We need a standard-size analog RC servo to work the throttle and brake on a model car. The customer is one of the big model-car makers. They take 100,000 a year and reopen the price every year, so aim for about 3.50 euros ex works, with room to go lower. It runs under the body shell on dry tracks at around 25 °C, and nobody expects it to be waterproof.

It has to fit their tray as it is: a 41 x 20.5 mm cut-out in 2 mm plate, and four screws on 48.5 x 10 mm that want 4.4 mm holes. It goes in from above, lead end first. The output axis sits on the long centre line, 10 mm from the middle toward the lead end. There's 30 mm free below the tray's top face and 18 mm above it. Their horn has a 25-tooth spline, 5.9 mm across and 4 mm deep, held by a 2.6 mm tapping screw. I want at least 200 mm of lead outside the case, ending in the usual keyed three-way plug for 0.64 mm square pins at 2.54 mm pitch. Keep the whole thing under 45 g.

The receiver gives 4.8 to 6 V and a pulse every 20 ms; 1 to 2 ms should turn the output through 95 degrees, centred at 1.5 ms. At 6 V we need 0.35 N m stalled, 400 degrees a second unloaded, and 0.11 N m for five minutes at a stretch, on 4.8 W at most. The brake rod's short pull, also at 6 V, is 2.1 kg on a 15 mm arm. Remember we're a precision plastics moulder: our finest gear hob is module 0.3, and assembly is people at benches with simple fixtures.

# The design

## What the brake rod asks of the motor

The rod's pull is 2.1 x 9.81 x 0.015 = 0.31 N m, just inside the 0.35 N m stall while the motor is cold. At the stall the horn pulls sideways with 0.35 / 0.015 = 23 N.

At 6 V, 4.8 W is 0.8 A. A brushed can motor 17 mm across and 16 mm long gives 2.2 mN m stalled at 0.75 A and 17,000 rpm free. The speed target is 67 rpm, so the ratio may be 255 at most. With 63% gear efficiency assumed, torque asks for 350 / (2.2 x 0.63) = 253. Whole teeth bring me to 251 : 1, right at the edge of both.

## Height and width settle the layout

The tray's cut-out leaves a case of 40.5 x 20.2 mm. I stand the motor and the position sensor side by side under a deck, with the gears above it.

| Choice | Taken | Alternative, and why it loses |
|---|---|---|
| Motor | upright, 16 mm high | lying: 17 mm high, and it needs a right-angle gear stage |
| Stages | four | three: after a last stage of 33 : 12, two stages must give 91 : 1, or 9.6 each. A 9-tooth pinion then needs an 86-tooth wheel, 26 mm across at module 0.3, in an 18 mm room |
| Gear axes | folded over two pins | all in line: 48 mm long, in a room of 38.3 |
| Gears | moulded plastic | cut metal: eight sets of teeth to hob per servo instead of one, against the price |
| Upper output bearing | sintered bush | ball bearing: dearer, and the load doesn't need it |
| Position sensor | potentiometer on the output axis | magnet and sensor chip: dearer, with no gain the brief asks for |

## Folding 251 : 1 into 18 mm

| Stage | Teeth | Module | Centres, mm | Wheel face, mm |
|---|---|---|---|---|
| Motor to gear 1 | 9 : 47 | 0.3 | 8.4 | 1.0 |
| Gear 1 to gear 2 | 10 : 50 | 0.3 | 9.0 | 1.5 |
| Gear 2 to gear 3 | 10 : 35 | 0.4 | 9.0 | 3.0 |
| Gear 3 to output | 12 : 33 | 0.5 | 11.4 | 4.8 |

Gears 1 and 3 share the middle pin, and gear 2 turns on the end pin. Teeth get coarser and wider as torque rises. In the last mesh the tangential force is 0.35 N m / 8.36 mm = 42 N. I estimate 56 MPa at the roots of gear 3's small pinion, so that gear is glass-filled nylon; this is still to be tested. The small pinions have profile shift against undercut.

The output wheel has stub teeth, 17.3 mm over the tips. That leaves 0.24 mm to the side walls and to the corner screw bosses.

## A pin that can't reach the deck

The end pin stands only 0.6 mm from the motor's axis. Standing them clear of each other would take about 3.6 mm, but the first mesh holds the motor 8.4 mm from the middle pin, and it has at most 0.5 mm a side to swing round it. So a small bridge on the deck spans the motor pinion and carries the pin. Gear 2 is shaped like a hat, whose hollow hub covers the bridge. Both pins are held at both ends, in deck and cover.

## Holding and sensing the output

The output gear runs below on a hollow post of the deck and above in the bush. The horn's pull acts about 4 mm above the middle of the bush, and the bearings are 8.5 mm apart. With its share of the tooth force the bush carries some 40 N, or 40 / (6 x 1.6) = 4.2 MPa.

The potentiometer's shaft comes up through the post into a slot in the gear. The sensor turns 220 degrees; a lug on the gear meets stops in the cover at 95 degrees each way, 15 degrees before the sensor's own ends. At the stall the lug presses with 0.35 / 0.00635 = 55 N on 2.5 x 2.1 mm, about 10 MPa.

## Heat with no cut-out

The motor gets full-voltage pulses. At 0.11 N m they are on for 31% of the time, so heat is 0.31 x 4.5 = 1.4 W. With 7 J/K for the 16 g motor and an assumed 60 K/W, the can reaches about 70 °C after five minutes. A current limit would cost parts, so there is none, and a stall must stay under a minute. Left stalled, the can heads for 4.5 x 60 = 270 K above the air, enough to burn fingers or start a fire. So a safe long stall is missed. Before release it needs a thermal switch on the can that cuts the motor's current to a fifth, at a point to be found by test between 70 °C and the softening of the ABS. A stall then draws 4.5 / 5 = 0.9 W, which holds the can at most 54 K above the air, and the 0.35 / 5 = 0.07 N m left brakes only weakly; whether it closes an open throttle is to be tested. The switch alone would cut all the current, so a resistor across it has to pass the fifth: 6 / 0.15 - 8 = 32 ohms, which give off 0.15 x 0.15 x 32 = 0.72 W on the board. Still to be worked out are a switch that fits beside the can, its fixing and wires, and a place where the resistor doesn't soften the case.

## Materials and processes

| Piece | Material | Process | What it asks of the shape |
|---|---|---|---|
| Top case, middle case, base | ABS, which hardly swells and so keeps the gear centres | injection moulded | 0.6 to 1 degree of draft on the main walls, walls near 1 mm |
| Output gear, second gear | acetal | injection moulded | gates in recesses, off the thrust faces |
| Third gear | PA6-GF30 | injection moulded | gate in a dish |
| First gear | PA6 | injection moulded | wheel moulded 0.7% small, as it grows in room air |
| Pinion | brass C360 | turned, hobbed | module 0.3 |
| Bush | sintered bronze | pressed, sintered, sized | lands for the punch |
| Grommet | NBR | compression moulded | flat slot for the ribbon |
| Label | PET film | die cut | flat |
| Board | FR4 | etched, placed, soldered | two layers |

Motor, potentiometer, needle-roller pins, screws, plug and contacts are bought. The pins stand on the floors of their lower seats. Their length tolerance lies all under size, so with the case at its nominal size at least 0.1 mm stays free above them in the cover's blind seats.

The running fits are fine: 0.03 mm of play on the pins, and gear bores held within a 0.065 mm band. Core pins must be ground to suit the first shots and bores gauged in production.

## Board and lead

The board lies just above the base's floor, with an analog servo controller and a transistor bridge. Motor tags and potentiometer legs are soldered straight into it, so the only wires inside are the lead's own and, once added, the thermal switch's. The three-wire ribbon leaves low at the output end through a grommet, which the closing base squeezes. No wire crosses a moving joint.

## Assembly at the bench

1. Press the pins into the deck. Snap the potentiometer in from below, then fit the motor with its pinion and two screws.
2. Drop in gear 1, gear 2, the output gear and gear 3, and grease them.
3. Press the bush into the cover and the cover onto the pins, which hold it while the servo is turned over.
4. Solder in the board with its lead, seat the grommet, fit the base and drive four long screws.
5. Test through the lead's crimped contacts, stick on the label and latch the contacts into the plug.

Four screws open it again. Gears can be changed from above; motor or potentiometer need unsoldering.

## Check against the brief

| Target | Verdict |
|---|---|
| 3.50 euros | not costed yet, which takes quotes for parts and tools at 100,000 a year; moulded gears, bush, potentiometer and the lack of a current limit serve it, the thermal switch adds to it |
| Dry track, 25 °C | dry use met with plain stepped seams, no seals; heat to be tested, see below |
| Cut-out and screws | met: 0.25 mm a side in length, 0.15 in width; holes on 48.5 x 10, 4.4 mm less 0.05 of draft at the underside |
| In from above, lead first | just fits on paper, tilted 8.9 degrees; to be tested on a tray |
| Output position, spline, plug | met: axis 10 mm from the middle, 25 teeth on 5.9 mm, a 2.1 mm pilot for the 2.6 screw, a keyed three-way plug at 2.54 mm; a horn 4 mm deep ends 0.3 mm above the cover's boss. Level with it, the horn would rub when the gear sinks by its 0.1 mm of end play; as it is, 0.2 mm stays free. That leaves the lip over the bush 0.8 mm thick, to be tested |
| 30 mm below, 18 mm above | below met, with 27.0; above, the spline's tip stands at 15.5, which leaves 2.5 for the horn's top and screw head. Their heights must be asked of the buyer |
| 200 mm of lead | met: about 230 |
| 45 g | about 40 estimated, of which 21 is bought parts; to be weighed |
| 95 degrees for 1 to 2 ms | to be tested; the timing parts rest on controller values to be checked in its data sheet |
| 0.35 N m stalled | 2.2 x 251 x 0.63 = 348 mN m, just short even with a cold motor and no loss in the bridge; to be tested. It needs a more efficient motor, to be found before release |
| 2.1 kg on 15 mm | 0.31 N m, inside the calculated stall at 6 V with a cold motor. Missed on paper at 70 °C, where copper resists about 18% more: 348 / 1.18 = 295 mN m. The new motor must cover that too, to be tested hot. At 4.8 V the stall falls to 0.28 N m, or 1.9 kg |
| 400 degrees a second | 17,000 / 251 = 68 rpm, or 406, without the gears' drag; to be tested. The new motor must run faster by what the drag takes |
| 0.11 N m for five minutes | to be tested for heat |
| 4.8 W | about 4.6 on the motor's rating, little margin; to be tested. The motor's order must cap its stall at 0.79 A, as the board takes 0.01 |
| Module 0.3 hob, hand assembly | met: the pinion, the one hobbed piece, is module 0.3; the pieces go in along straight lines |

These points stay open too. Without the thermal switch, a long stall will soften the ABS deck; with it, the brake stays weak until the motor cools. Backlash and bearing play leave an estimated 1.4 degrees of free turn, or 0.4 mm at the horn's arm. And the gear fits depend on careful moulding. And a safe long stall stays missed, as the model doesn't have the thermal switch, its resistor and its wires.

design.py (build123d, millimetres) builds the pieces and their assembly, and ends with product, the parts list, where each made piece names the folder of its shop programs. Its other words: bodies: what moves as one, the first standing still; joins: how the copies of a body hold; joints: a tree, each at 0 in the pose drawn; stops: copies that meet at the end of a range; couples: gears, screws, belts and cables; cables: drawn only; order: each copy with the way it comes from, and how far; show: about six seconds of the product at work; stands: false if it is held, hung or bolted down; mounted: what a wall, door or bench holds; part_of: the larger machine; yearly: how many are made in a year; spec: the ratings, loads, sizes and flows of such a product; drives: what moves each axis; tools: tool points with their payload; tolerances: datums, sizes and fits that matter, by piece. Part 1 of 2:

FILE: design.py
"""Standard-size analog RC servo with plastic gears. y runs along the case, the output is at +y."""
from math import acos, copysign, cos, degrees, hypot, pi, radians, sin, tan

from build123d import *


# ---- Case. Its three pieces share one origin, the middle of the underside.
CASE_W, CASE_L, CASE_R = 20.2, 40.5, 1.5
MIDDLE_W = 20.0
DRAFT = 0.6
EASE = 0.1  # draft on the diameter of a short boss or bore
COVE = 0.4  # inside corners
WALL = 1.0
SEAM_LOW, SEAM_HIGH = 2.8, 21.0
SKIRT_TOP, SKIRT_IN = 23.3, 0.15
SKIRT_R = 1.0  # below the tabs the top case's corners are tighter, which leaves a small ledge on each
NICK_Y, NICK_L, NICK_H = 0.8, 2.6, 0.5  # in the step of the right wall
LIP_PLAY = 0.1  # a side, at the base's seam
RIM_PLAY = 0.03  # a side, where the deck's rim locates the top case
PLAY = 0.03  # on the diameter, in bearings and pilots; their core pins and inserts are ground to suit the first shots
JOURNAL_PLAY, POST_PLAY = 0.07, 0.08  # more at the output gear: acetal grows in its bronze bush, and at the post both faces are moulded
BORE_BAND, SEAT_BAND, PILOT_BAND = [-0.025, 0.04], [-0.035, 0.03], [-PLAY, 0.05]  # under and over, on the gears' bores, the pins' seats and the motor's pilot
CRUSH = 0.08  # across a pair of the crush ribs that grip the potentiometer's body and its shaft
CRUSH_RIB_D = 0.4
LEAD_IN = 0.3

# Mounting tabs: standard servo pattern, for a 41 x 20.5 cut-out
TAB_Z, TAB_T, TAB_W, TAB_SPAN, TAB_R = 27.0, 2.5, 18.0, 55.4, 0.5
MOUNT_D, MOUNT_X, MOUNT_Y = 4.4, 10.0, 48.5
TAB_ROOT = 0.6
RIB_W, RIB_END, RIB_HIGH, RIB_LOW = 0.9, 23.4, 1.6, 0.4

# Shoulder, hood and bosses of the top case
SHOULDER_Z, SHOULDER_LOW, SHOULDER_R = 36.4, 33.5, 0.7
SLOPE_Y, NOSE_Y = -3.0, 17.0
HOOD_W, HOOD_Z, HOOD_DRAFT, HOOD_R = 17.2, 37.1, 5, 0.25
HOOD_FRONT, HOOD_FRONT_FOOT, HOOD_REAR, HOOD_REAR_FOOT = -16.6, -18.9, 18.3, 19.7
GROOVE_FRONT, GROOVE_REAR, GROOVE_D = -1.9, 0.2, 6.8
FIELD_W, FIELD_FRONT, FIELD_REAR, FIELD_DEEP = 16.0, -16.0, -2.5, 0.2
BOSS_FOOT_D, BOSS_TOP_D, BOSS_Z, BOSS_HOLE = 12.4, 10.7, 38.2, 6.5  # a horn 4 deep ends 0.3 above the boss, clear of it through the end play
CAP_FOOT_D, CAP_TOP_D, CAP_Z = 5.0, 4.4, 38.2
LABEL_W, LABEL_L, LABEL_T, LABEL_Y, LABEL_R = 15.4, 9.8, 0.2, -11.0, 0.4
ROOF, HOOD_WALL = 1.0, 1.1

# ---- Gear train, 251 : 1 from the motor to the output
# module, pinion teeth, wheel teeth, profile shift of pinion and wheel, backlash taken off the wheel's teeth
STAGE_1 = (0.3, 9, 47, 0.4, -0.4, 0.05)
STAGE_2 = (0.3, 10, 50, 0.4, -0.4, 0.03)
STAGE_3 = (0.4, 10, 35, 0.4, -0.4, 0.02)
STAGE_4 = (0.5, 12, 33, 0.3, 0, 0.01)
PRESSURE_ANGLE = 20
ROOT_ROUND = 0.5  # modules; each tooth gap ends in one arc that deep
ROOT_SHALLOW = 0.25  # in the long pinion of gear 3, for sturdier steel in its mould
OUTPUT_ADDENDUM = 0.8  # modules; stub teeth, which pass inside the case
NYLON_SWELL = 0.007  # gear 1's wheel is moulded that much under size, and grows to its module in room air
THIN_PINION = 0.01  # with the wheels' backlash and the play in the bearings, the output has 1.4 degrees of free turn
CENTRES_1, CENTRES_2, CENTRES_4 = [module * ((small + large) / 2 + sum(shifts)) for module, small, large, *shifts, _ in (STAGE_1, STAGE_2, STAGE_4)]
OUTPUT_Y = 10.0
MIDDLE_Y = OUTPUT_Y - CENTRES_4
END_Y = MIDDLE_Y - CENTRES_2
MOTOR_Y = MIDDLE_Y - CENTRES_1  # nearer than the end pin, so that gear 1 drops past the bridge onto its pin
TRAVEL = 95  # degrees each way, to the stops
END_PLAY = 0.1  # at each thrust face of the case
FACE_GAP = 0.5  # between wheels that pass over each other; end play takes up half of it at most

PIN_D, MIDDLE_PIN_L, END_PIN_L = 1.5, 15.8, 9.8  # needle rollers DIN 5402-3, which are never longer than this
MIDDLE_PIN_Z, END_PIN_Z = 21.3, 26.5
PIN_BORE = PIN_D + PLAY  # in the gears
PIN_SEAT = PIN_D - 0.02  # a light press all round, in the deck and in the top case
PIN_BOSS_D = 3.6

PINION_Z, PINION_L, PINION_BORE, PINION_MOUTH = 22.2, 2.5, 1.5, 0.1  # pressed on the motor shaft's knurl
GEAR1_Z, GEAR1_FACE, GEAR2_FACE, OUTPUT_FACE, GEAR3_FACE = 23.0, 1.0, 1.5, 4.8, 3.0
GEAR2_Z = GEAR1_Z + GEAR1_FACE + FACE_GAP
GEAR3_Z = OUTPUT_Z = GEAR2_Z + GEAR2_FACE + FACE_GAP
GEAR1_L = GEAR3_Z - GEAR1_Z - END_PLAY / 2  # gear 3 stands on its pinion
GEAR3_PINION_L = OUTPUT_FACE + FACE_GAP
GEAR3_L = GEAR3_PINION_L + GEAR3_FACE
GEAR2_L = GEAR3_Z + GEAR3_L + END_PLAY - GEAR2_Z
HAT_L = GEAR3_Z + OUTPUT_FACE - GEAR2_Z
HAT_D, HAT_BORE, HAT_ROOF, HAT_HUB_Z = 9.8, 7.6, 1.2, 4.2  # gear 2's hollow hub
GATE_WELLS, GATE_WELL_D, GATE_WELL_DEEP, GATE_WELL_R = 3, 1.4, 0.4, 5.0  # under its wheel, for the gates' stubs
GEAR3_DISH = (6.0, 10.4, 0.8)  # inner and outer diameter, depth

OUTPUT_WEB, OUTPUT_HUB_D, OUTPUT_RIM_D, OUTPUT_COLLAR_D = 1.8, 8.0, 12.6, 7.4
OUTPUT_BORE, OUTPUT_BORE_L = 5.5, 3.2
SLOT_W, SLOT_L, SLOT_TOP = 1.9, 3.2, 33.3  # for the potentiometer's flats
SLOT_RIB_PITCH, SLOT_RIB_Z = 1.6, 31.0  # four crush ribs take the play out between slot and flats
LUG_W, LUG_R, LUG_TOP = 2.4, 7.4, 34.3
SPLINE_TEETH, SPLINE_D, SPLINE_ROOT, SPLINE_TIP = 25, 5.9, 5.5, 42.5  # Futaba 25T horn spline
HORN_HOLE = 2.1  # pilot for the horn's 2.6 tapping screw
HORN_HOLE_L = 8.0
HORN_R = 15  # the usual arm of the horn that the user fits

BUSH_D, BUSH_BORE, BUSH_L, BUSH_EDGE, BUSH_LAND = 10.0, 6.0, 2.0, 0.2, 0.15
BUSH_Z = SHOULDER_Z - ROOF
BUSH_SEAT = BUSH_D - 0.08  # pressed all round
JOURNAL_D = BUSH_BORE - JOURNAL_PLAY
STOP_R, STOP_L, STOP_WALL, STOP_PLAY = 5.3, 3.6, 1.0, 0.02
STOP_Z = OUTPUT_Z + OUTPUT_FACE + FACE_GAP

# ---- Gear deck, the roof of the middle case
DECK_UNDER, DECK_Z, RIM_Z, RIM_T, DECK_COVE = 20.5, 21.8, 22.4, 0.9, 0.6
GEARBOX_W, GEARBOX_L, GEARBOX_R = 18.0, 38.3, 0.6  # inside the top case
BRIDGE_D, BRIDGE_UNDER, BRIDGE_ROOF, BRIDGE_WINDOW = 7.0, 25.0, 1.0, 0.8  # over the motor pinion
BRIDGE_BOSS_D, BRIDGE_BOSS_FLAT = 4.4, 1.6  # gear 1 passes the flat on its way down
POST_FOOT_D, POST_FOOT_Z, POST_D, POST_BORE = 7.6, 22.9, 6.6, 3.3  # under the output gear
POST_JOURNAL_D = OUTPUT_BORE - POST_PLAY
POST_TOP = OUTPUT_Z + OUTPUT_BORE_L - 3 * END_PLAY
GUSSET_H, PARTITION_H, INNER_RIB = 3.0, 5.0, 0.9
POCKET_H, POCKET_L, POCKET_GAP, POCKET_RIB_PITCH = 3.0, 9.4, 0.12, 7.6  # two cheeks, whose crush ribs keep the potentiometer from turning
HOOK_W, HOOK_ROOT, HOOK_TIP, HOOK_BARB, HOOK_NOSE = 5.0, 1.05, 0.85, 0.4, 1.4  # two snap hooks hold it under the deck
HOOK_PLAY = 0.2  # past each barb, so that the tallest body snaps in
HOOK_WINDOW, SHUT_OFF = 1.0, 3  # in the deck over each barb, and the draft of the steel that forms it

# ---- Case screws, from below
SCREW_X, SCREW_Y = 15.3, 35.8
SCREW_D, SCREW_L, SCREW_PITCH, SCREW_HEAD_D, SCREW_HEAD_H = 2.0, 26, 0.6, 3.2, 1.2
SCREW_SEAT_Z, SCREW_RECESS, SCREW_HOLE, SCREW_PILOT, SCREW_PILOT_TOP = 1.4, 3.4, 2.2, 1.6, 32.2
COLUMN_D, TOP_BOSS_D, BASE_BOSS_D = 4.4, 4.0, 5.2

# ---- Base
FLOOR, LIP_T, LIP_Z = 1.1, 0.6, 3.4
BASE_EDGE = 0.4
LEDGE_W, LEDGE_L, LEDGE_YS, LEDGE_GAP = 0.9, 2.0, (-13.8, 7.5), 0.2  # they catch the board, which is soldered to motor and potentiometer

# ---- Motor, its origin in the middle of its front face
MOTOR_D, MOTOR_L, MOTOR_EDGE, SHAFT_D = 17.0, 16.0, 1.2, 1.5
MOTOR_BOSS_D, MOTOR_BOSS_L = 5.0, 1.2
MOTOR_PILOT = MOTOR_BOSS_D + PLAY
MOTOR_SCREW_D, MOTOR_SCREW_L, MOTOR_SCREW_X, MOTOR_TAP_L, MOTOR_SCREW_HOLE = 1.6, 3, 11.0, 2.4, 1.8
MOTOR_SCREW_PITCH, MOTOR_SCREW_HEAD = 0.35, (3.2, 1.3)  # ISO 7045 M1.6
KNURL_D = 1.58  # the straight knurl on the end of its shaft, drawn plain over the crests
ARMATURE_D, ARMATURE_L, AIR_GAP = 12.0, 11.0, 0.2
TAG_X, TAG_W, TAG_T, TAG_L = 11.6, 1.5, 0.3, 1.7
TAG_SHOULDER_W, MOTOR_GAP = 2.3, 1.0  # the tags are insulated from the can, and their shoulders keep it that far off the board

# ---- Potentiometer, its origin in the middle of its front face
POT_W, POT_H, POT_BUSH_D, POT_BUSH_L = 11.0, 6.0, 5.0, 1.2
POT_SHAFT_D, POT_FLATS, POT_FLATS_Z, POT_TIP = 3.0, 1.8, 29.5, 33.0
CATCH_Z = DECK_UNDER - POT_H - HOOK_PLAY
POT_WIPER_D, POT_WIPER_T = 8.0, 1.5
POT_LEG_X, POT_LEG_PITCH, POT_LEG_W, POT_LEG_T = 4.8, 2.5, 0.8, 0.3

# ---- Board
BOARD_W, BOARD_TONGUE_Y, BOARD_T = 16.2, -17.8, 0.8
BOARD_Z = DECK_UNDER - MOTOR_L - MOTOR_GAP - BOARD_T
BOARD_NOTCH_X, BOARD_NOTCH_Y, BOARD_R, BOARD_MOTOR_HOLE = 4.8, 14.9, 0.8, 5.6
TAG_HOLE, POT_HOLE, WIRE_HOLE, WIRE_HOLE_Y, WIRE_HOLE_PITCH = 1.7, 1.1, 0.8, 12.4, 2.0

# ---- Lead, grommet and plug
WIRE_D = 1.2
LEAD_Z = 2.7  # astride the base's seam: so low, the servo tilts into its cut-out, lead first, in a tray up to 3 thick
NOTCH_W, NOTCH_H = 6.0, 2.6
NECK_W, NECK_H = 6.4, 3.0  # closing the base squeezes the rubber by 22%, so that it grips the ribbon
FLANGE_W, FLANGE_T = 8.0, 1.0
BOOT_L, BOOT_W, BOOT_H = 3.0, 6.0, 2.8
PLUG_L, PLUG_W, PLUG_H, PLUG_PITCH = 14.2, 7.8, 2.7, 2.54  # Futaba J, for 0.64 square pins
PLUG_KEY_W, PLUG_KEY_H, PLUG_BEVEL, PLUG_COLLAR = 0.8, 0.8, 0.5, 4.0
PLUG_AT, PLUG_TURN = (16.7, -43.9, 0), 21
CAVITY, PLUG_NOSE, LATCH_L, LATCH_W, BARB_H = 1.7, 0.8, 4.5, 1.1, 0.35
CONTACT, CONTACT_L, CONTACT_BOX_L, CONTACT_CRIMP_L, CONTACT_PIN = 1.6, 12.0, 5.0, 3.5, 0.64
# The ribbon's way from the grommet to the plug: x, y, z, and how far it is rolled up on edge
LEAD_WAY = [(-4, 29, 3.6, 0), (-13, 27.5, 5, 0), (-26, 23.5, 4.5, 0), (-41, 20, 4, 0), (-51, 13, 4, 0), (-62, 4, 4, 0),
            (-73, -7, 4, 10), (-84, -21, 4, 35), (-84, -31, 4, 55), (-79, -39.5, 4, 75), (-70, -44, 4, 90), (-58, -48.5, 3.5, 85),
            (-48, -51.5, 3, 65), (-37, -55, 2.5, 50), (-26, -56, 2.5, 45), (-15, -57.5, 2, 45), (-3, -55, 2, 30), (7, -48.2, 1.5, 10)]

SLOPE = tan(radians(DRAFT))
FROM_FLOOR = (Align.CENTER, Align.CENTER, Align.MIN)
FROM_TOP = (Align.CENTER, Align.CENTER, Align.MAX)
CORNERS = [(sx * SCREW_X / 2, sy * SCREW_Y / 2) for sx in (-1, 1) for sy in (-1, 1)]


def level(z):
    return Plane.XY.offset(z)


def polar(r, angle):
    return (r * cos(radians(angle)), r * sin(radians(angle)))


def turned(*points, y=0):
    """A solid about the upright axis at y, through (diameter, z) points from the bottom up."""
    with BuildPart() as solid:
        with BuildSketch(Plane.XZ.offset(-y)):
            Polygon((0, points[0][1]), *[(d / 2, z) for d, z in points], (0, points[-1][1]), align=None)
        revolve(axis=Axis((0, y, 0), (0, 0, 1)))
    return solid.part


def involute_teeth(module, count, shift, thin, first, addendum=1, root=ROOT_ROUND):
    """Outline of a spur gear whose first tooth points along the angle first."""
    pitch_r = module * count / 2
    base_r = pitch_r * cos(radians(PRESSURE_ANGLE))
    root_r, tip_r = pitch_r + module * (shift - 1.25), pitch_r + module * (shift + addendum)
    thickness = module * (pi / 2 + 2 * shift * tan(radians(PRESSURE_ANGLE))) - thin

    def involute(r):
        angle = acos(base_r / max(r, base_r))
        return tan(angle) - angle

    def flank(r, side, middle=0):
        return polar(r, middle + side * degrees(thickness / 2 / pitch_r + involute(pitch_r) - involute(r)))

    clear_r = root_r + module * root
    foot_r = max(base_r, clear_r)
    step = 360 / count
    with BuildLine() as tooth:
        for side in (-1, 1):
            ThreePointArc(*[flank(r, side) for r in (foot_r, 0.55 * foot_r + 0.45 * tip_r, tip_r)])
            if foot_r > clear_r:
                Line(flank(clear_r, side), flank(foot_r, side))
        ThreePointArc(flank(tip_r, -1), (tip_r, 0), flank(tip_r, 1))
        ThreePointArc(flank(clear_r, 1), polar(root_r, step / 2), flank(clear_r, -1, step))
    with BuildSketch() as outline:
        make_face([edge.rotate(Axis.Z, first + k * step) for k in range(count) for edge in tooth.edges()])
    return outline.sketch


def pinion_teeth(stage, tooth_toward, start, end, root=ROOT_ROUND):
    """A pinion from the height start to end, where its teeth are chamfered to slide into mesh."""
    module, count, _, shift, *_ = stage
    tip_d, way = module * (count + 2 + 2 * shift), copysign(1, end - start)
    blank = [(tip_d + 2 * LEAD_IN, start), (tip_d + 2 * LEAD_IN, end - way * 2 * LEAD_IN), (tip_d - 2 * LEAD_IN, end)]
    with BuildPart() as teeth:
        extrude(level(start) * involute_teeth(module, count, shift, THIN_PINION, tooth_toward, root=root), amount=abs(end - start), dir=(0, 0, way))
        add(turned(*blank[::int(way)]), mode=Mode.INTERSECT)
    return teeth.part


def wheel_teeth(stage, gap_toward, addendum=1, swell=0):
    module, _, count, _, shift, thin = stage
    return involute_teeth(module / (1 + swell), count, shift, thin, gap_toward + 180 / count, addendum)


def spline_teeth():
    step, middle_r = 360 / SPLINE_TEETH, (SPLINE_D + SPLINE_ROOT) / 4
    with BuildSketch() as outline:
        with BuildLine():
            for k in range(2 * SPLINE_TEETH):  # round crests and roots by turns
                angle = 90 + k * step / 2
                ThreePointArc(polar(middle_r, angle - step / 4), polar((SPLINE_ROOT if k % 2 else SPLINE_D) / 2, angle), polar(middle_r, angle + step / 4))
        make_face()
    return outline.sketch


def pin_bore(bottom, top):
    """A gear's running bore, with a lead-in at each end."""
    mouth = PIN_BORE + LEAD_IN
    return turned((mouth, bottom), (PIN_BORE, bottom + LEAD_IN), (PIN_BORE, top - LEAD_IN), (mouth, top))


def seat(d, mouth, floor, y):
    """A round blind hole that grips a pin or the bush, with a lead-in at its mouth."""
    way = copysign(1, floor - mouth)
    return turned(*[(d + 2 * LEAD_IN, mouth), (d, mouth + way * LEAD_IN), (d, floor)][::int(way)], y=y)


def crush_rib(start, end):
    """An upright round rib, tapered at its lower end."""
    return turned((CRUSH_RIB_D / 5, start), (CRUSH_RIB_D, start + 2 * LEAD_IN), (CRUSH_RIB_D, end))


def shoulder_block(down):
    """All that lies under the top case's shoulder line, or that much lower."""
    end = CASE_L / 2
    fall = (SHOULDER_Z - SHOULDER_LOW) / (end + SLOPE_Y)
    nose = (SHOULDER_Z - SHOULDER_LOW) / (end - NOSE_Y)
    inward = down * (hypot(1, nose) - 1) / nose
    with BuildPart() as block:
        with BuildSketch(Plane.YZ):
            Polygon((-end - 1, 0), (end + 1, 0), (end + 1, SHOULDER_LOW - nose * (1 + inward) - down), (NOSE_Y - inward, SHOULDER_Z - down),
                    (SLOPE_Y, SHOULDER_Z - down), (-end - 1, SHOULDER_LOW - fall - down), align=None)
        extrude(amount=CASE_W, both=True)
    return block.part


def hood_block(inset):
    """The level hood with its sloping ends, or the room inside it."""
    foot = SHOULDER_LOW - 2
    share = (HOOD_Z - foot) / (HOOD_Z - SHOULDER_LOW)
    front, rear = (HOOD_FRONT_FOOT - HOOD_FRONT) * share, (HOOD_REAR_FOOT - HOOD_REAR) * share
    spread = (HOOD_Z - foot) * tan(radians(HOOD_DRAFT))
    half = HOOD_W / 2 - inset
    with BuildPart() as hood:
        with BuildSketch(Plane.YZ):
            Polygon((HOOD_FRONT + front + inset, foot), (HOOD_REAR + rear - inset, foot), (HOOD_REAR - inset, HOOD_Z), (HOOD_FRONT + inset, HOOD_Z), align=None)
        extrude(amount=CASE_W, both=True)
        with BuildSketch(Plane.XZ):
            Polygon((-half - spread, foot), (half + spread, foot), (half, HOOD_Z), (-half, HOOD_Z), align=None)
        extrude(amount=CASE_L, both=True, mode=Mode.INTERSECT)
        split(bisect_by=level(SHOULDER_LOW - 0.5 - inset), keep=Keep.TOP)
    return hood.part


def roof_rim(block):
    """The edges where a block's upward faces meet its walls."""
    roof = block.faces().filter_by(lambda face: face.normal_at().Z > 0.3)
    return [edge for edge in roof.edges() if sum(edge in face.edges() for face in roof) == 1]


def top_case_skin():
    with BuildPart() as skin:
        with BuildSketch(level(TAB_Z)):
            RectangleRounded(CASE_W, CASE_L, CASE_R)
        extrude(amount=HOOD_Z - TAB_Z, taper=DRAFT)
        add(shoulder_block(0), mode=Mode.INTERSECT)
        fillet(roof_rim(skin), SHOULDER_R)
        with BuildSketch(level(TAB_Z).reverse()):
            RectangleRounded(CASE_W, CASE_L, SKIRT_R)
        extrude(amount=TAB_Z - SKIRT_TOP, taper=DRAFT)
        with Locations((CASE_W / 2 - SKIRT_IN, NICK_Y, SKIRT_TOP)):
            Box(2 * SKIRT_IN, NICK_L, NICK_H, align=(Align.MIN, Align.CENTER, Align.MIN), mode=Mode.SUBTRACT)
        with BuildSketch(level(SKIRT_TOP).reverse()):
            RectangleRounded(CASE_W - 2 * SKIRT_IN, CASE_L - 2 * SKIRT_IN, SKIRT_R - SKIRT_IN)
        extrude(amount=SKIRT_TOP - SEAM_HIGH, taper=DRAFT)

        with BuildPart(mode=Mode.ADD) as hood:
            add(hood_block(0))
            fillet(hood.edges().filter_by(lambda e: e.center().Z > SHOULDER_LOW), HOOD_R)
            with BuildSketch(level(SHOULDER_Z)):  # the groove between the two fields
                with Locations((0, (GROOVE_FRONT + GROOVE_REAR) / 2)):
                    Rectangle(CASE_W, GROOVE_REAR - GROOVE_FRONT)
                with Locations((0, MIDDLE_Y)):
                    Circle(GROOVE_D / 2)
                with Locations((0, GROOVE_FRONT)):
                    Rectangle(CASE_W, GROOVE_D, align=(Align.CENTER, Align.MAX), mode=Mode.SUBTRACT)
            extrude(amount=HOOD_Z - SHOULDER_Z, mode=Mode.SUBTRACT)
            with BuildSketch(level(HOOD_Z)):  # label field
                with Locations((0, (FIELD_FRONT + FIELD_REAR) / 2)):
                    RectangleRounded(FIELD_W, FIELD_REAR - FIELD_FRONT, LABEL_R)
                with Locations((0, MIDDLE_Y)):
                    Circle(GROOVE_D / 2, mode=Mode.SUBTRACT)
            extrude(amount=-FIELD_DEEP, mode=Mode.SUBTRACT)
        with BuildPart(mode=Mode.ADD) as bosses:
            add(turned((BOSS_FOOT_D, SHOULDER_Z), (BOSS_FOOT_D, HOOD_Z), (BOSS_TOP_D, BOSS_Z), y=OUTPUT_Y))
            add(turned((CAP_FOOT_D, SHOULDER_Z), (CAP_TOP_D, CAP_Z), y=MIDDLE_Y))
            fillet(bosses.edges().filter_by(GeomType.CIRCLE).filter_by(lambda e: e.center().Z > HOOD_Z + 0.5), HOOD_R)

        with BuildPart(mode=Mode.ADD) as tabs:
            with BuildSketch(level(TAB_Z)):
                RectangleRounded(TAB_W, TAB_SPAN, TAB_R)
            extrude(amount=TAB_T, taper=1)
            chamfer(tabs.edges().group_by(Axis.Z)[-1], HOOD_R)
            face, root = TAB_Z + TAB_T, CASE_L / 2 - EASE
            with BuildSketch(Plane.YZ):  # bead along each tab's root
                with Locations((0, face)):
                    Trapezoid(2 * (root + TAB_ROOT), TAB_ROOT, 45, align=(Align.CENTER, Align.MIN))
            extrude(amount=CASE_W / 2 - CASE_R, both=True)
            with BuildSketch(Plane.YZ):  # stiffening ribs
                Polygon((0, face), (RIB_END, face), (RIB_END - EASE, face + RIB_LOW), (root, face + RIB_HIGH), (0, face + RIB_HIGH), align=None)
                mirror(about=Plane.YZ)
            extrude(amount=RIB_W / 2, both=True)
        with Locations((0, 0, TAB_Z)):
            with GridLocations(MOUNT_X, MOUNT_Y, 2, 2):
                Cone(MOUNT_D / 2 - TAB_T * SLOPE, MOUNT_D / 2, TAB_T, align=FROM_FLOOR, mode=Mode.SUBTRACT)
    return skin.part


def gearbox_room():
    """The hollow of the top case, less its bosses and stops."""
    with BuildPart() as room:
        with BuildSketch(level(SEAM_HIGH)):
            RectangleRounded(GEARBOX_W, GEARBOX_L, GEARBOX_R)
        extrude(amount=HOOD_Z - SEAM_HIGH, taper=DRAFT)
        add(shoulder_block(ROOF), mode=Mode.INTERSECT)
        fillet(roof_rim(room), COVE)
        with BuildPart(mode=Mode.ADD):
            add(hood_block(HOOD_WALL))
            split(bisect_by=level(SHOULDER_Z - ROOF), keep=Keep.BOTTOM)
            split(bisect_by=Plane.XZ, keep=Keep.TOP)
        tall = HOOD_Z - SEAM_HIGH
        with Locations(*[(x, y, SEAM_HIGH) for x, y in CORNERS]):
            Cone(TOP_BOSS_D / 2, TOP_BOSS_D / 2 + tall * SLOPE, tall, align=FROM_FLOOR, mode=Mode.SUBTRACT)
        with Locations((0, MIDDLE_Y, GEAR3_Z + GEAR3_L + END_PLAY), (0, END_Y, GEAR2_Z + GEAR2_L + END_PLAY)):
            Cone(PIN_BOSS_D / 2, PIN_BOSS_D / 2 + 2 * EASE, 2 * ROOF, align=FROM_FLOOR, mode=Mode.SUBTRACT)
        for side in (-1, 1):  # the two stops that the output gear's lug meets: boxes on the side walls, open below
            with BuildSketch(level(STOP_Z)):
                with Locations(Location((0, OUTPUT_Y), 90 + side * TRAVEL)):
                    with Locations((STOP_R, side * (LUG_W / 2 + STOP_L / 2 + STOP_PLAY))):
                        Rectangle(CASE_W / 4, STOP_L, align=(Align.MIN, Align.CENTER))
                        with Locations((STOP_WALL, 0)):
                            Rectangle(CASE_W / 4, STOP_L - 2 * STOP_WALL, align=(Align.MIN, Align.CENTER), mode=Mode.SUBTRACT)
            extrude(amount=SHOULDER_Z - STOP_Z, taper=-DRAFT, mode=Mode.SUBTRACT)
    return room.part


def make_top_case():
    with BuildPart() as case:
        add(top_case_skin())
        add(gearbox_room(), mode=Mode.SUBTRACT)
        add(seat(BUSH_SEAT, BUSH_Z, BUSH_Z + BUSH_L, OUTPUT_Y), mode=Mode.SUBTRACT)
        add(turned((BOSS_HOLE, BUSH_Z), (BOSS_HOLE, BOSS_Z), y=OUTPUT_Y), mode=Mode.SUBTRACT)
        for y, gear_top, pin_top in ((MIDDLE_Y, GEAR3_Z + GEAR3_L, MIDDLE_PIN_Z + MIDDLE_PIN_L), (END_Y, GEAR2_Z + GEAR2_L, END_PIN_Z + END_PIN_L)):
            add(seat(PIN_SEAT, gear_top + END_PLAY, pin_top + END_PLAY, y), mode=Mode.SUBTRACT)
        with Locations(*CORNERS):
            add(turned((SCREW_HOLE, SEAM_HIGH), (SCREW_PILOT + EASE / 2, SEAM_HIGH + LEAD_IN), (SCREW_PILOT - 1.5 * EASE, SCREW_PILOT_TOP)), mode=Mode.SUBTRACT)
    return case.part


def motor_room():
    """The hollow of the middle case, less its columns, partition and potentiometer pocket."""
    tall = DECK_UNDER - SEAM_LOW
    with BuildPart() as room:
        with BuildSketch(level(SEAM_LOW)):
            RectangleRounded(MIDDLE_W - 2 * WALL, CASE_L - 2 * WALL, CASE_R - WALL / 2)
        extrude(amount=tall, taper=DRAFT)
        chamfer(room.edges().group_by(Axis.Z)[-1], DECK_COVE)
        with Locations(*[(x, y, SEAM_LOW) for x, y in CORNERS]):
            Cone(COLUMN_D / 2 - tall * SLOPE, COLUMN_D / 2, tall, align=FROM_FLOOR, mode=Mode.SUBTRACT)
        with BuildSketch(level(DECK_UNDER - PARTITION_H)):
            with Locations((0, MOTOR_Y + MOTOR_D / 2 + 2 * EASE)):
                Rectangle(CASE_W, INNER_RIB, align=(Align.CENTER, Align.MIN))
        extrude(amount=PARTITION_H, taper=-DRAFT, mode=Mode.SUBTRACT)
        with BuildSketch(level(DECK_UNDER - POCKET_H)):
            with Locations((0, OUTPUT_Y)):
                with PolarLocations(POT_W / 2 + POCKET_GAP + INNER_RIB / 2, 2):
                    Rectangle(INNER_RIB, POCKET_L)
        extrude(amount=POCKET_H, taper=-DRAFT, mode=Mode.SUBTRACT)
        with Locations((0, OUTPUT_Y)):
            with GridLocations(POT_W - CRUSH + CRUSH_RIB_D, POCKET_RIB_PITCH, 2, 2):
                add(crush_rib(DECK_UNDER - POCKET_H, DECK_UNDER), mode=Mode.SUBTRACT)
            with PolarLocations(0, 2):
                add(pot_hook(), mode=Mode.SUBTRACT)
    return room.part


def pot_hook():
    """Hangs from the deck on the +y side of a potentiometer whose axis is z; its square barb lies under the body."""
    face, catch = POT_W / 2, CATCH_Z
    tip = catch - HOOK_NOSE
    with BuildPart() as hook:
        with BuildSketch(Plane.YZ):
            Polygon((face, DECK_UNDER), (face, catch), (face - HOOK_BARB, catch), (face - HOOK_BARB, catch - LEAD_IN), (face + LEAD_IN, tip),
                    (face + HOOK_TIP, tip), (face + HOOK_ROOT, DECK_UNDER), align=None)
        extrude(amount=HOOK_W, both=True)
        with BuildSketch(level(tip)):
            Rectangle(HOOK_W, 2 * POT_W)
        extrude(amount=DECK_UNDER - tip, taper=-DRAFT, mode=Mode.INTERSECT)
    return hook.part


def hook_windows():
    """The way from the top of the deck down to each barb."""
    with BuildPart() as window:
        for z in (CATCH_Z, DECK_Z):
            spread, lean = (z - CATCH_Z) * tan(radians(SHUT_OFF)), (z - CATCH_Z) * SLOPE
            with BuildSketch(level(z)):
                with Locations((0, POT_W / 2 + lean)):
                    Rectangle(HOOK_W + 2 * (EASE + spread), HOOK_WINDOW + lean + spread, align=(Align.CENTER, Align.MAX))
        loft()
    return [Location((0, OUTPUT_Y), turn) * window.part for turn in (0, 180)]


def deck_outline(inset):
    gap = RIM_PLAY + inset
    with BuildSketch() as outline:
        Rectangle(GEARBOX_W - 2 * gap, GEARBOX_L - 2 * gap)
        for x, y in CORNERS:
            with Locations((x + copysign(TOP_BOSS_D / 2, x), y + copysign(TOP_BOSS_D / 2, y))):
                RectangleRounded(2 * (TOP_BOSS_D + gap), 2 * (TOP_BOSS_D + gap), TOP_BOSS_D / 2 + gap, mode=Mode.SUBTRACT)
    return outline.sketch


def make_middle_case():
    with BuildPart() as case:
        with BuildSketch(level(SEAM_LOW)):
            RectangleRounded(MIDDLE_W, CASE_L, CASE_R)
        extrude(amount=SEAM_HIGH - SEAM_LOW, taper=DRAFT)

        with BuildPart(mode=Mode.ADD) as deck:  # locating rim, which passes inside the top case's bosses
            with BuildSketch(level(SEAM_HIGH)):
                add(deck_outline(0))
            extrude(amount=RIM_Z - SEAM_HIGH)
            chamfer(deck.edges().group_by(Axis.Z)[-1], LEAD_IN)
            with BuildSketch(level(DECK_Z)):
                add(deck_outline(RIM_T))
            extrude(amount=RIM_Z - DECK_Z, mode=Mode.SUBTRACT)

        thrust = OUTPUT_Z - END_PLAY
        add(turned((POST_FOOT_D, DECK_Z), (POST_FOOT_D - EASE, POST_FOOT_Z), (POST_D + EASE, POST_FOOT_Z), (POST_D, thrust), (POST_JOURNAL_D, thrust),
                   (POST_JOURNAL_D, POST_TOP - LEAD_IN), (POST_JOURNAL_D - LEAD_IN, POST_TOP), y=OUTPUT_Y))
        rim = GEARBOX_W / 2 - RIM_PLAY - RIM_T
        with BuildSketch(Plane.XZ.offset(-OUTPUT_Y)):  # gussets from the post to the rim
            Polygon((0, DECK_Z), (rim, DECK_Z), (rim, RIM_Z), (POST_D / 2, DECK_Z + GUSSET_H), (0, DECK_Z + GUSSET_H), align=None)
            mirror(about=Plane.YZ)
        extrude(amount=INNER_RIB / 2, both=True)
        add(turned((PIN_BOSS_D + 4 * EASE, DECK_Z), (PIN_BOSS_D, GEAR1_Z - END_PLAY), y=MIDDLE_Y))
        bridge_top = GEAR2_Z + HAT_HUB_Z - END_PLAY
        with BuildPart(mode=Mode.ADD):  # the bridge is open toward gear 1
            add(turned((BRIDGE_D, DECK_Z), (BRIDGE_D - EASE, BRIDGE_UNDER + BRIDGE_ROOF), y=END_Y))
            split(bisect_by=Plane((0, MOTOR_Y + BRIDGE_WINDOW, DECK_Z), z_dir=(0, 1, tan(radians(SHUT_OFF)))), keep=Keep.BOTTOM)
            add(turned((BRIDGE_BOSS_D, BRIDGE_UNDER), (BRIDGE_BOSS_D - EASE, bridge_top), y=END_Y))
            split(bisect_by=Plane((0, END_Y + BRIDGE_BOSS_FLAT, BRIDGE_UNDER), z_dir=(0, 1, SLOPE)), keep=Keep.BOTTOM)

        add(motor_room(), mode=Mode.SUBTRACT)
        add(pinion_room(), mode=Mode.SUBTRACT)
        add(hook_windows(), mode=Mode.SUBTRACT)
        pilot = POT_BUSH_D + PLAY
        add(turned((pilot + LEAD_IN, DECK_UNDER), (pilot, DECK_UNDER + LEAD_IN), (pilot, DECK_Z), (POST_BORE + 2 * EASE, DECK_Z), (POST_BORE, POST_TOP), y=OUTPUT_Y), mode=Mode.SUBTRACT)
        add(seat(PIN_SEAT, GEAR1_Z - END_PLAY, MIDDLE_PIN_Z, MIDDLE_Y), mode=Mode.SUBTRACT)
        add(seat(PIN_SEAT, bridge_top, END_PIN_Z, END_Y), mode=Mode.SUBTRACT)
        with Locations((0, MOTOR_Y, DECK_UNDER)):
            with GridLocations(MOTOR_SCREW_X, 0, 2, 1):
                Cylinder(MOTOR_SCREW_HOLE / 2, DECK_Z - DECK_UNDER, align=FROM_FLOOR, mode=Mode.SUBTRACT)
        with Locations(*CORNERS):
            add(turned((SCREW_HOLE, SEAM_LOW), (SCREW_HOLE + 2 * (SEAM_HIGH - SEAM_LOW) * SLOPE, SEAM_HIGH)), mode=Mode.SUBTRACT)
        add(grommet_notch(1, CASE_L / 2 + WALL), mode=Mode.SUBTRACT)
    return case.part


def pinion_room():
    """The motor's pilot bore, which runs on under the bridge, where its core shuts on the cavity in the window."""
    top_d = MOTOR_PILOT - 2 * (BRIDGE_UNDER - DECK_Z) * tan(radians(SHUT_OFF))
    return turned((MOTOR_PILOT + LEAD_IN, DECK_UNDER), (MOTOR_PILOT, DECK_UNDER + LEAD_IN), (MOTOR_PILOT, DECK_Z), (top_d, BRIDGE_UNDER), y=MOTOR_Y)


def grommet_notch(way, out_to):
    """Through the end wall at the output end: the half above the seam (way 1) or below it (-1)."""
    inside, end = CASE_L / 2 - 2 * WALL, LEAD_Z + way * NOTCH_H / 2
    with BuildPart() as notch:
        with BuildSketch(Plane.XZ.offset(-inside)):
            Polygon(*[(-(NOTCH_W + EASE) / 2, SEAM_LOW), ((NOTCH_W + EASE) / 2, SEAM_LOW), (NOTCH_W / 2, end), (-NOTCH_W / 2, end)][::way], align=None)
        extrude(amount=inside - out_to)
    return notch.part


def make_base():
    lip_w, lip_l = MIDDLE_W - 2 * (WALL + LIP_PLAY), CASE_L - 2 * (WALL + LIP_PLAY)
    with BuildPart() as base:
        with BuildSketch(level(SEAM_LOW).reverse()):
            RectangleRounded(CASE_W, CASE_L, CASE_R)
        extrude(amount=SEAM_LOW, taper=1)
        fillet(base.edges().group_by(Axis.Z)[0], BASE_EDGE)
        with BuildPart(mode=Mode.ADD) as lip:  # enters the middle case
            with BuildSketch(level(SEAM_LOW)):
                RectangleRounded(lip_w, lip_l, CASE_R - WALL / 2)
            extrude(amount=LIP_Z - SEAM_LOW)
            chamfer(lip.edges().group_by(Axis.Z)[-1], LEAD_IN)
            with Locations(*[(x, y, SEAM_LOW) for x, y in CORNERS]):
                Box(COLUMN_D, COLUMN_D, LIP_Z, align=FROM_FLOOR, mode=Mode.SUBTRACT)
        with BuildPart(mode=Mode.SUBTRACT) as room:  # the room under the board
            with BuildSketch(level(FLOOR)):
                Rectangle(lip_w - 2 * LIP_T, lip_l - 2 * LIP_T)
            extrude(amount=LIP_Z - FLOOR, taper=-DRAFT)
            fillet(room.edges().group_by(Axis.Z)[0], COVE)
            with Locations(*[(x, y, FLOOR) for x, y in CORNERS]):
                Cone(BASE_BOSS_D / 2, (BASE_BOSS_D - EASE) / 2, SEAM_LOW - FLOOR, align=FROM_FLOOR, mode=Mode.SUBTRACT)
            with Locations(*[(0, y, FLOOR) for y in LEDGE_YS]):
                with GridLocations(lip_w - 2 * LIP_T, 0, 2, 1):
                    Box(2 * LEDGE_W, LEDGE_L, BOARD_Z - LEDGE_GAP - FLOOR, align=FROM_FLOOR, mode=Mode.SUBTRACT)
        with Locations((0, lip_l / 2, FLOOR)):  # room for the grommet's inner flange
            Box(FLANGE_W + 2 * EASE, FLANGE_T + EASE, LIP_Z, align=(Align.CENTER, Align.MAX, Align.MIN), mode=Mode.SUBTRACT)
        add(grommet_notch(-1, CASE_L / 2 + WALL), mode=Mode.SUBTRACT)
        with Locations(*CORNERS):
            add(turned((SCREW_RECESS + EASE / 2, 0), (SCREW_RECESS, SCREW_SEAT_Z), (SCREW_HOLE, SCREW_SEAT_Z), (SCREW_HOLE + EASE, SEAM_LOW)), mode=Mode.SUBTRACT)
    return base.part


def make_label():
    with BuildPart() as label:
        with BuildSketch():
            RectangleRounded(LABEL_W, LABEL_L, LABEL_R)
        extrude(amount=LABEL_T)
    return label.part


def make_pinion():
    with BuildPart() as pinion:
        add(pinion_teeth(STAGE_1, 0, 0, PINION_L))
        add(turned((PINION_BORE + 2 * PINION_MOUTH, 0), (PINION_BORE, PINION_MOUTH), (PINION_BORE, PINION_L)), mode=Mode.SUBTRACT)
    return pinion.part


def make_first_gear():
    with BuildPart() as gear:
        extrude(wheel_teeth(STAGE_1, -90, swell=NYLON_SWELL), amount=GEAR1_FACE, dir=(0, 0, 1))
        add(pinion_teeth(STAGE_2, -90, GEAR1_FACE, GEAR1_L))
        add(pin_bore(0, GEAR1_L), mode=Mode.SUBTRACT)
    return gear.part


def make_second_gear():
    ceiling = HAT_L - HAT_ROOF
    with BuildPart() as gear:
        extrude(wheel_teeth(STAGE_2, 90), amount=GEAR2_FACE, dir=(0, 0, 1))
        add(turned((HAT_D, GEAR2_FACE), (HAT_D - EASE, HAT_L - LEAD_IN), (HAT_D - EASE - 2 * LEAD_IN, HAT_L)))
        with PolarLocations(GATE_WELL_R, GATE_WELLS, start_angle=90):
            add(turned((GATE_WELL_D, 0), (GATE_WELL_D - 2 * EASE, GATE_WELL_DEEP)), mode=Mode.SUBTRACT)
        add(pinion_teeth(STAGE_3, 90, HAT_L, GEAR2_L))
        add(turned((HAT_BORE, 0), (HAT_BORE - 1.5 * EASE, ceiling - LEAD_IN), (HAT_BORE - 1.5 * EASE - 2 * LEAD_IN, ceiling)), mode=Mode.SUBTRACT)
        add(turned((PIN_BOSS_D, HAT_HUB_Z), (PIN_BOSS_D + 2 * EASE, ceiling)))
        add(pin_bore(HAT_HUB_Z, GEAR2_L), mode=Mode.SUBTRACT)
    return gear.part


def make_third_gear():
    inner, outer, deep = GEAR3_DISH
    with BuildPart() as gear:
        add(pinion_teeth(STAGE_4, 90, GEAR3_PINION_L, 0, ROOT_SHALLOW))
        extrude(level(GEAR3_PINION_L) * wheel_teeth(STAGE_3, -90), amount=GEAR3_FACE, dir=(0, 0, 1))
        add(turned((outer - deep, GEAR3_L - deep), (outer, GEAR3_L)), mode=Mode.SUBTRACT)
        add(turned((inner + deep, GEAR3_L - deep), (inner, GEAR3_L)))
        add(pin_bore(0, GEAR3_L), mode=Mode.SUBTRACT)
    return gear.part


def make_output_gear():
    web_low, web_high = (OUTPUT_FACE - OUTPUT_WEB) / 2, (OUTPUT_FACE + OUTPUT_WEB) / 2
    collar, spline, tip = BUSH_Z - END_PLAY - OUTPUT_Z, BOSS_Z - OUTPUT_Z, SPLINE_TIP - OUTPUT_Z
    with BuildPart() as gear:
        extrude(wheel_teeth(STAGE_4, -90, OUTPUT_ADDENDUM), amount=OUTPUT_FACE, dir=(0, 0, 1))
        add(turned((OUTPUT_RIM_D, 0), (OUTPUT_RIM_D - EASE, web_low - COVE), (OUTPUT_RIM_D - EASE - 2 * COVE, web_low)), mode=Mode.SUBTRACT)
        add(turned((OUTPUT_RIM_D - EASE - 2 * COVE, web_high), (OUTPUT_RIM_D - EASE, web_high + COVE), (OUTPUT_RIM_D, OUTPUT_FACE)), mode=Mode.SUBTRACT)
        add(turned((OUTPUT_HUB_D - EASE, 0), (OUTPUT_HUB_D, web_low - COVE), (OUTPUT_HUB_D + 2 * COVE, web_low), (OUTPUT_HUB_D + 2 * COVE, web_high),
                   (OUTPUT_HUB_D, web_high + COVE), (OUTPUT_HUB_D - EASE, OUTPUT_FACE), (OUTPUT_COLLAR_D, OUTPUT_FACE + COVE),
                   (OUTPUT_COLLAR_D - EASE, collar), (JOURNAL_D, collar), (JOURNAL_D, spline)))
        with BuildSketch(level(web_high)):  # stop lug
            Rectangle(LUG_W + 2 * STOP_PLAY, LUG_R, align=(Align.CENTER, Align.MIN))
        extrude(amount=LUG_TOP - OUTPUT_Z - web_high, taper=DRAFT)
        with BuildPart(mode=Mode.ADD):
            extrude(level(spline) * spline_teeth(), amount=tip - spline, dir=(0, 0, 1))
            add(turned((OUTPUT_COLLAR_D, spline), (OUTPUT_COLLAR_D, tip - 1), (SPLINE_ROOT - EASE, tip)), mode=Mode.INTERSECT)  # lead-in for the horn
        add(turned((OUTPUT_BORE + LEAD_IN, 0), (OUTPUT_BORE, LEAD_IN), (OUTPUT_BORE, OUTPUT_BORE_L)), mode=Mode.SUBTRACT)
        with BuildPart(mode=Mode.SUBTRACT):  # slot for the potentiometer, with its lead-in
            with BuildSketch(level(OUTPUT_BORE_L)):
                Rectangle(SLOT_W, SLOT_L)
            extrude(amount=SLOT_TOP - OUTPUT_Z - OUTPUT_BORE_L)
            with BuildSketch(level(OUTPUT_BORE_L)):
                Rectangle(SLOT_W + 2 * LEAD_IN, SLOT_L + 2 * LEAD_IN)
            extrude(amount=LEAD_IN, taper=45)
        with GridLocations(POT_FLATS - CRUSH + CRUSH_RIB_D, SLOT_RIB_PITCH, 2, 2):
            add(crush_rib(SLOT_RIB_Z - OUTPUT_Z, SLOT_TOP - OUTPUT_Z))
        add(turned((HORN_HOLE - 1.5 * EASE, tip - HORN_HOLE_L), (HORN_HOLE, tip - LEAD_IN), (HORN_HOLE + 2 * EASE, tip)), mode=Mode.SUBTRACT)
    return gear.part


def bush_ring(outer, bore):
    """Each edge is chamfered, and the chamfer ends in a land for the punch."""
    half = BUSH_L / 2
    with BuildPart() as ring:
        with BuildSketch(Plane.XZ):
            with Locations(((outer + bore) / 4, half)):
                Rectangle((outer - bore) / 2, BUSH_L - 2 * BUSH_EDGE)
            with Locations(((BUSH_D + BUSH_BORE) / 4, half)):
                for turn in (0, 180):
                    with Locations(Location((0, 0), turn) * Pos(0, half - BUSH_EDGE)):
                        Trapezoid((BUSH_D - BUSH_BORE) / 2 - 2 * BUSH_LAND, BUSH_EDGE, 45, align=(Align.CENTER, Align.MIN))
        revolve(axis=Axis.Z)
    return ring.part


def make_bush():
    return bush_ring(BUSH_D, BUSH_BORE)


def wire_slot(length):
    """The ribbon's way through the grommet."""
    with BuildPart() as slot:
        with BuildSketch(Plane.XZ):
            SlotOverall(3 * WIRE_D, WIRE_D)
        extrude(amount=length, both=True)
    return slot.part


def make_grommet():
    """Its origin lies on the outer face of the case wall."""
    neck = WALL + 2 * LIP_PLAY
    with BuildPart() as grommet:
        with BuildSketch(Plane.XZ):
            RectangleRounded(NECK_W, NECK_H, 0.5)
        extrude(amount=neck)
        with BuildSketch(Plane.XZ.offset(neck)):
            RectangleRounded(FLANGE_W, NECK_H, 0.5)
        extrude(amount=FLANGE_T)
        with BuildSketch(Plane.XZ):
            RectangleRounded(FLANGE_W, NECK_H, 1)
        extrude(amount=-FLANGE_T)
        with BuildSketch(Plane.XZ.offset(-FLANGE_T)):
            RectangleRounded(BOOT_W, BOOT_H, 1.2)
        extrude(amount=-BOOT_L, taper=3)
        add(wire_slot(FLANGE_T + BOOT_L), mode=Mode.SUBTRACT)
    return grommet.part


def board_holes():
    """Where the motor's tags, the potentiometer's legs and the three wires go through."""
    return {"motor": [(side * TAG_X / 2, MOTOR_Y) for side in (-1, 1)],
            "pot": [(POT_LEG_X, OUTPUT_Y + k * POT_LEG_PITCH) for k in (-1, 0, 1)],
            "lead": [(k * WIRE_HOLE_PITCH, WIRE_HOLE_Y) for k in (-1, 0, 1)]}


def board_outline():
    with BuildSketch() as outline:
        Rectangle(BOARD_W, 2 * BOARD_NOTCH_Y)
        Rectangle(2 * BOARD_NOTCH_X, -BOARD_TONGUE_Y, align=(Align.CENTER, Align.MAX))
        fillet(outline.vertices(), BOARD_R)
        with Locations((0, MOTOR_Y)):
            Circle(BOARD_MOTOR_HOLE / 2, mode=Mode.SUBTRACT)
    return outline.sketch


def make_board():
    with BuildPart() as board:
        extrude(board_outline(), amount=BOARD_T)
        for name, d in (("motor", TAG_HOLE), ("pot", POT_HOLE), ("lead", WIRE_HOLE)):
            with Locations(*board_holes()[name]):
                Hole(d / 2)
    return board.part


# ---- Bought pieces

def make_motor():
    with BuildPart() as can:
        Cylinder(MOTOR_D / 2, MOTOR_L, align=FROM_TOP)
        fillet(can.edges().group_by(Axis.Z)[-1], MOTOR_EDGE)
        add(turned((MOTOR_BOSS_D - 1, -MOTOR_L - MOTOR_BOSS_L), (MOTOR_BOSS_D, -MOTOR_L - MOTOR_BOSS_L / 2), (MOTOR_BOSS_D, MOTOR_BOSS_L - LEAD_IN), (MOTOR_BOSS_D - LEAD_IN, MOTOR_BOSS_L)))
        with Locations((0, 0, -MOTOR_L)):
            with GridLocations(TAG_X, 0, 2, 1):
                Box(TAG_T, TAG_SHOULDER_W, MOTOR_GAP, align=FROM_TOP)
                Box(TAG_T, TAG_W, MOTOR_GAP + TAG_L, align=FROM_TOP)
        with Locations((0, 0, -MOTOR_L / 2)):
            Cylinder(ARMATURE_D / 2 + AIR_GAP, ARMATURE_L + 2 * END_PLAY, mode=Mode.SUBTRACT)
        with Locations((0, 0, -MOTOR_L - END_PLAY)):
            Cylinder((SHAFT_D + PLAY) / 2, 2 * MOTOR_L, align=FROM_FLOOR, mode=Mode.SUBTRACT)
        with GridLocations(MOTOR_SCREW_X, 0, 2, 1):
            Cylinder(MOTOR_SCREW_D / 2, MOTOR_TAP_L, align=FROM_TOP, mode=Mode.SUBTRACT)
    return can.part


def make_motor_rotor():
    knurl, tip = PINION_Z - DECK_UNDER, PINION_Z + PINION_L - DECK_UNDER
    with BuildPart() as rotor:
        add(turned((SHAFT_D, -MOTOR_L), (SHAFT_D, knurl), (KNURL_D, knurl), (KNURL_D, tip - LEAD_IN), (SHAFT_D - LEAD_IN, tip)))
        with Locations((0, 0, -MOTOR_L / 2)):
            Cylinder(ARMATURE_D / 2, ARMATURE_L)
    return rotor.part


def make_potentiometer():
    with BuildPart() as pot:
        Box(POT_W, POT_W, POT_H, align=FROM_TOP)
        chamfer(pot.edges().filter_by(Axis.Z), 0.8)
        chamfer(pot.edges().group_by(Axis.Z)[-1], LEAD_IN)
        Cylinder(POT_BUSH_D / 2, POT_BUSH_L, align=FROM_FLOOR)
        with Locations(*[(x, y - OUTPUT_Y, -POT_H) for x, y in board_holes()["pot"]]):
            Box(POT_LEG_T, POT_LEG_W, MOTOR_L + MOTOR_GAP - POT_H + TAG_L, align=FROM_TOP)
        room, floor, roof = POT_WIPER_D + 2 * END_PLAY, -2 * POT_WIPER_T - END_PLAY, END_PLAY - POT_WIPER_T
        add(turned((room, floor), (room, roof), (POT_SHAFT_D + LIP_PLAY, roof), (POT_SHAFT_D + LIP_PLAY, POT_BUSH_L)), mode=Mode.SUBTRACT)
    return pot.part

def make_potentiometer_shaft():
    tip, flats = POT_TIP - DECK_UNDER, POT_FLATS_Z - DECK_UNDER
    with BuildPart() as shaft:
        add(turned((POT_WIPER_D, -2 * POT_WIPER_T), (POT_WIPER_D, -POT_WIPER_T), (POT_SHAFT_D, -POT_WIPER_T), (POT_SHAFT_D, tip - LEAD_IN), (POT_SHAFT_D - 2 * LEAD_IN, tip)))
        with Locations((0, 0, flats)):
            with GridLocations(POT_FLATS + POT_SHAFT_D, 0, 2, 1):
                Box(POT_SHAFT_D, POT_SHAFT_D, tip - flats, align=FROM_FLOOR, mode=Mode.SUBTRACT)
    return shaft.part


def pin(length):
    return turned((PIN_D - 0.3, 0), (PIN_D, 0.15), (PIN_D, length - 0.15), (PIN_D - 0.3, length))


def make_middle_pin():
    return pin(MIDDLE_PIN_L)


def make_end_pin():
    return pin(END_PIN_L)


def pan_screw(d, length, head_d, head_h):
    with BuildPart() as screw:
        add(turned((0.75 * d, -length), (d, 0.12 * d - length), (d, 0), (head_d, 0), (head_d, head_h)))
        fillet(screw.edges().group_by(Axis.Z)[-1], 0.5 * head_h)
        with BuildSketch(level(head_h).reverse()):  # cross recess
            Rectangle(0.55 * head_d, 0.14 * head_d)
            Rectangle(0.14 * head_d, 0.55 * head_d)
        extrude(amount=0.6 * head_h, mode=Mode.SUBTRACT)
    return screw.part


def make_case_screw():
    return pan_screw(SCREW_D, SCREW_L, SCREW_HEAD_D, SCREW_HEAD_H)


def make_motor_screw():
    return pan_screw(MOTOR_SCREW_D, MOTOR_SCREW_L, *MOTOR_SCREW_HEAD)


def make_plug():
    """Lies along +x from the face where the wires enter, the latches underneath."""
    along = (Align.MIN, Align.CENTER, Align.CENTER)
    catch = PLUG_L - PLUG_NOSE - CONTACT_BOX_L - END_PLAY
    floor = (PLUG_H - CAVITY) / 2
    with BuildPart() as plug:
        Box(PLUG_L, PLUG_W, PLUG_H, align=(Align.MIN, Align.CENTER, Align.MIN))
        with Locations((PLUG_COLLAR, 0, PLUG_H)):
            with GridLocations(0, PLUG_W, 1, 2):
                Box(PLUG_L, PLUG_BEVEL * 2 ** 0.5, PLUG_BEVEL * 2 ** 0.5, rotation=(45, 0, 0), align=along, mode=Mode.SUBTRACT)
        with BuildSketch():  # key rib, beside the signal contact
            Polygon((0, -PLUG_W / 2), (0, -PLUG_W / 2 - PLUG_KEY_W), (PLUG_L - 1.5, -PLUG_W / 2 - PLUG_KEY_W), (PLUG_L, -PLUG_W / 2), align=None)
        extrude(amount=PLUG_KEY_H)
        with GridLocations(0, PLUG_PITCH, 1, 3):
            with Locations((0, 0, PLUG_H / 2)):
                Box(PLUG_L - PLUG_NOSE, CAVITY, CAVITY, align=along, mode=Mode.SUBTRACT)
                Box(PLUG_L, 1, 1, align=along, mode=Mode.SUBTRACT)
            with Locations((catch - LATCH_L, 0, floor / 2)):
                Box(LATCH_L + 1, CAVITY, floor, align=along, mode=Mode.SUBTRACT)
        with BuildSketch(Plane.XZ.offset(-LATCH_W / 2)) as latch:
            Polygon((catch - LATCH_L, 0), (catch, 0), (catch, floor + BARB_H), (catch - 1.2, floor), (catch - LATCH_L, floor), align=None)
        tongue = extrude(amount=LATCH_W, mode=Mode.PRIVATE)
        with GridLocations(0, PLUG_PITCH, 1, 3):
            add(tongue)
    return plug.part


def make_contact():
    """Points along +x and ends at its mouth."""
    back = (Align.MAX, Align.CENTER, Align.CENTER)
    with BuildPart() as contact:
        Box(CONTACT_BOX_L, CONTACT, CONTACT, align=back)
        with Locations((0, 0, CONTACT / 2)):
            Box(CONTACT_L - CONTACT_CRIMP_L, CONTACT, CONTACT / 2, align=(Align.MAX, Align.CENTER, Align.MAX))
        with Locations((CONTACT_CRIMP_L - CONTACT_L, 0, 0)):
            Box(CONTACT_CRIMP_L, CONTACT, CONTACT, align=back)
        with Locations(Plane.YZ.offset(-CONTACT_L)):
            Cylinder(WIRE_D / 2, CONTACT_CRIMP_L - 0.5, align=FROM_FLOOR, mode=Mode.SUBTRACT)
        Box(CONTACT_BOX_L - 0.5, CONTACT_PIN, CONTACT_PIN, align=back, mode=Mode.SUBTRACT)
    return contact.part


PLUG = Location(PLUG_AT, (0, 0, PLUG_TURN))


def wire(k, finish):
    """One core of the ribbon, from its hole in the board, along the underside and through the grommet to its contact; k = 1 runs outermost."""
    def spot(p, way):
        return ["case", [round(v, 2) for v in p], [round(v, 3) for v in way.normalized()]]

    ahead, in_plug = Vector(0, 1, 0), Vector(*polar(1, PLUG_TURN))
    boot = Vector(0, CASE_L / 2 + FLANGE_T + BOOT_L, LEAD_Z)
    x, y = board_holes()["lead"][k + 1]
    spots = [spot((x, y, BOARD_Z), Vector(0, 1, -0.6)), spot(((x + k * WIRE_D) / 2, BOARD_NOTCH_Y, BOARD_Z - WIRE_D / 2 - EASE / 2), Vector(-0.15 * k, 1, 0)),
             spot((k * WIRE_D, CASE_L / 2 - WALL - FLANGE_T, LEAD_Z), ahead), spot(boot + (k * WIRE_D, 0, 0), ahead)]
    line = [boot, *[Vector(p[:3]) for p in LEAD_WAY], Vector(PLUG_AT) + (0, 0, PLUG_H / 2)]
    for before, here, after, (*_, roll) in zip(line, line[1:], line[2:], LEAD_WAY):
        way = ((here - before).normalized() + (after - here).normalized()).normalized()
        across = Vector(way.Y, -way.X, 0).normalized() * cos(radians(roll)) + Vector(0, 0, sin(radians(roll)))
        spots.append(spot(here + across * k * WIRE_D, way))
    for x in (0, PLUG_L - PLUG_NOSE - CONTACT_L + CONTACT_CRIMP_L - 0.5):
        spots.append(spot((PLUG * Pos(x, -k * PLUG_PITCH, PLUG_H / 2)).position, in_plug))
    return {"d": WIRE_D, "finish": finish, "through": spots}


def gauged(d, y, z, size="JS11"):
    """A moulded fit about the upright axis at y, held closer than the rest of its piece."""
    return {"at": [d / 2, y, z], "size": size}


if __name__ == "__main__":
    case_screw, motor_screw, contact = make_case_screw(), make_motor_screw(), make_contact()
    assembly = Compound(children=[
        Location((0, 0, 0)) * make_middle_case(),  # Middle case-1
        Location((0, 0, 0)) * make_top_case(),  # Top case-1
        Location((0, 0, 0)) * make_base(),  # Base-1
        Location((0, LABEL_Y, HOOD_Z - FIELD_DEEP)) * make_label(),  # Label-1
        Location((0, OUTPUT_Y, OUTPUT_Z)) * make_output_gear(),  # Output gear-1
        Location((0, OUTPUT_Y, BUSH_Z)) * make_bush(),  # Bush-1
        Location((0, MIDDLE_Y, GEAR3_Z)) * make_third_gear(),  # Third gear-1
        Location((0, END_Y, GEAR2_Z)) * make_second_gear(),  # Second gear-1
        Location((0, MIDDLE_Y, GEAR1_Z)) * make_first_gear(),  # First gear-1
        Location((0, MOTOR_Y, PINION_Z), (0, 0, 90)) * make_pinion(),  # Pinion-1
        Location((0, MIDDLE_Y, MIDDLE_PIN_Z)) * make_middle_pin(),  # Middle pin-1
        Location((0, END_Y, END_PIN_Z)) * make_end_pin(),  # End pin-1
        Location((0, MOTOR_Y, DECK_UNDER)) * make_motor(),  # Motor-1
        Location((0, MOTOR_Y, DECK_UNDER)) * make_motor_rotor(),  # Motor rotor-1
        *[Location((side * MOTOR_SCREW_X / 2, MOTOR_Y, DECK_Z)) * motor_screw for side in (-1, 1)],  # Motor screw
        Location((0, OUTPUT_Y, DECK_UNDER)) * make_potentiometer(),  # Potentiometer-1
        Location((0, OUTPUT_Y, DECK_UNDER)) * make_potentiometer_shaft(),  # Potentiometer shaft-1
        Location((0, 0, BOARD_Z)) * make_board(),  # Board-1
        Location((0, CASE_L / 2, LEAD_Z)) * make_grommet(),  # Grommet-1
        *[Location((x, y, SCREW_SEAT_Z), (180, 0, 0)) * case_screw for x, y in CORNERS],  # Case screw
        PLUG * make_plug(),  # Plug-1
        *[PLUG * Pos(PLUG_L - PLUG_NOSE, k * PLUG_PITCH, PLUG_H / 2) * contact for k in (-1, 0, 1)],  # Contact
    ])

MOTOR = "brushed DC motor 17 x 16, 6 V, 17000 rpm, stall 2.2 mN m at 0.75 A, knurled 1.5 shaft, insulated stand-off tags"
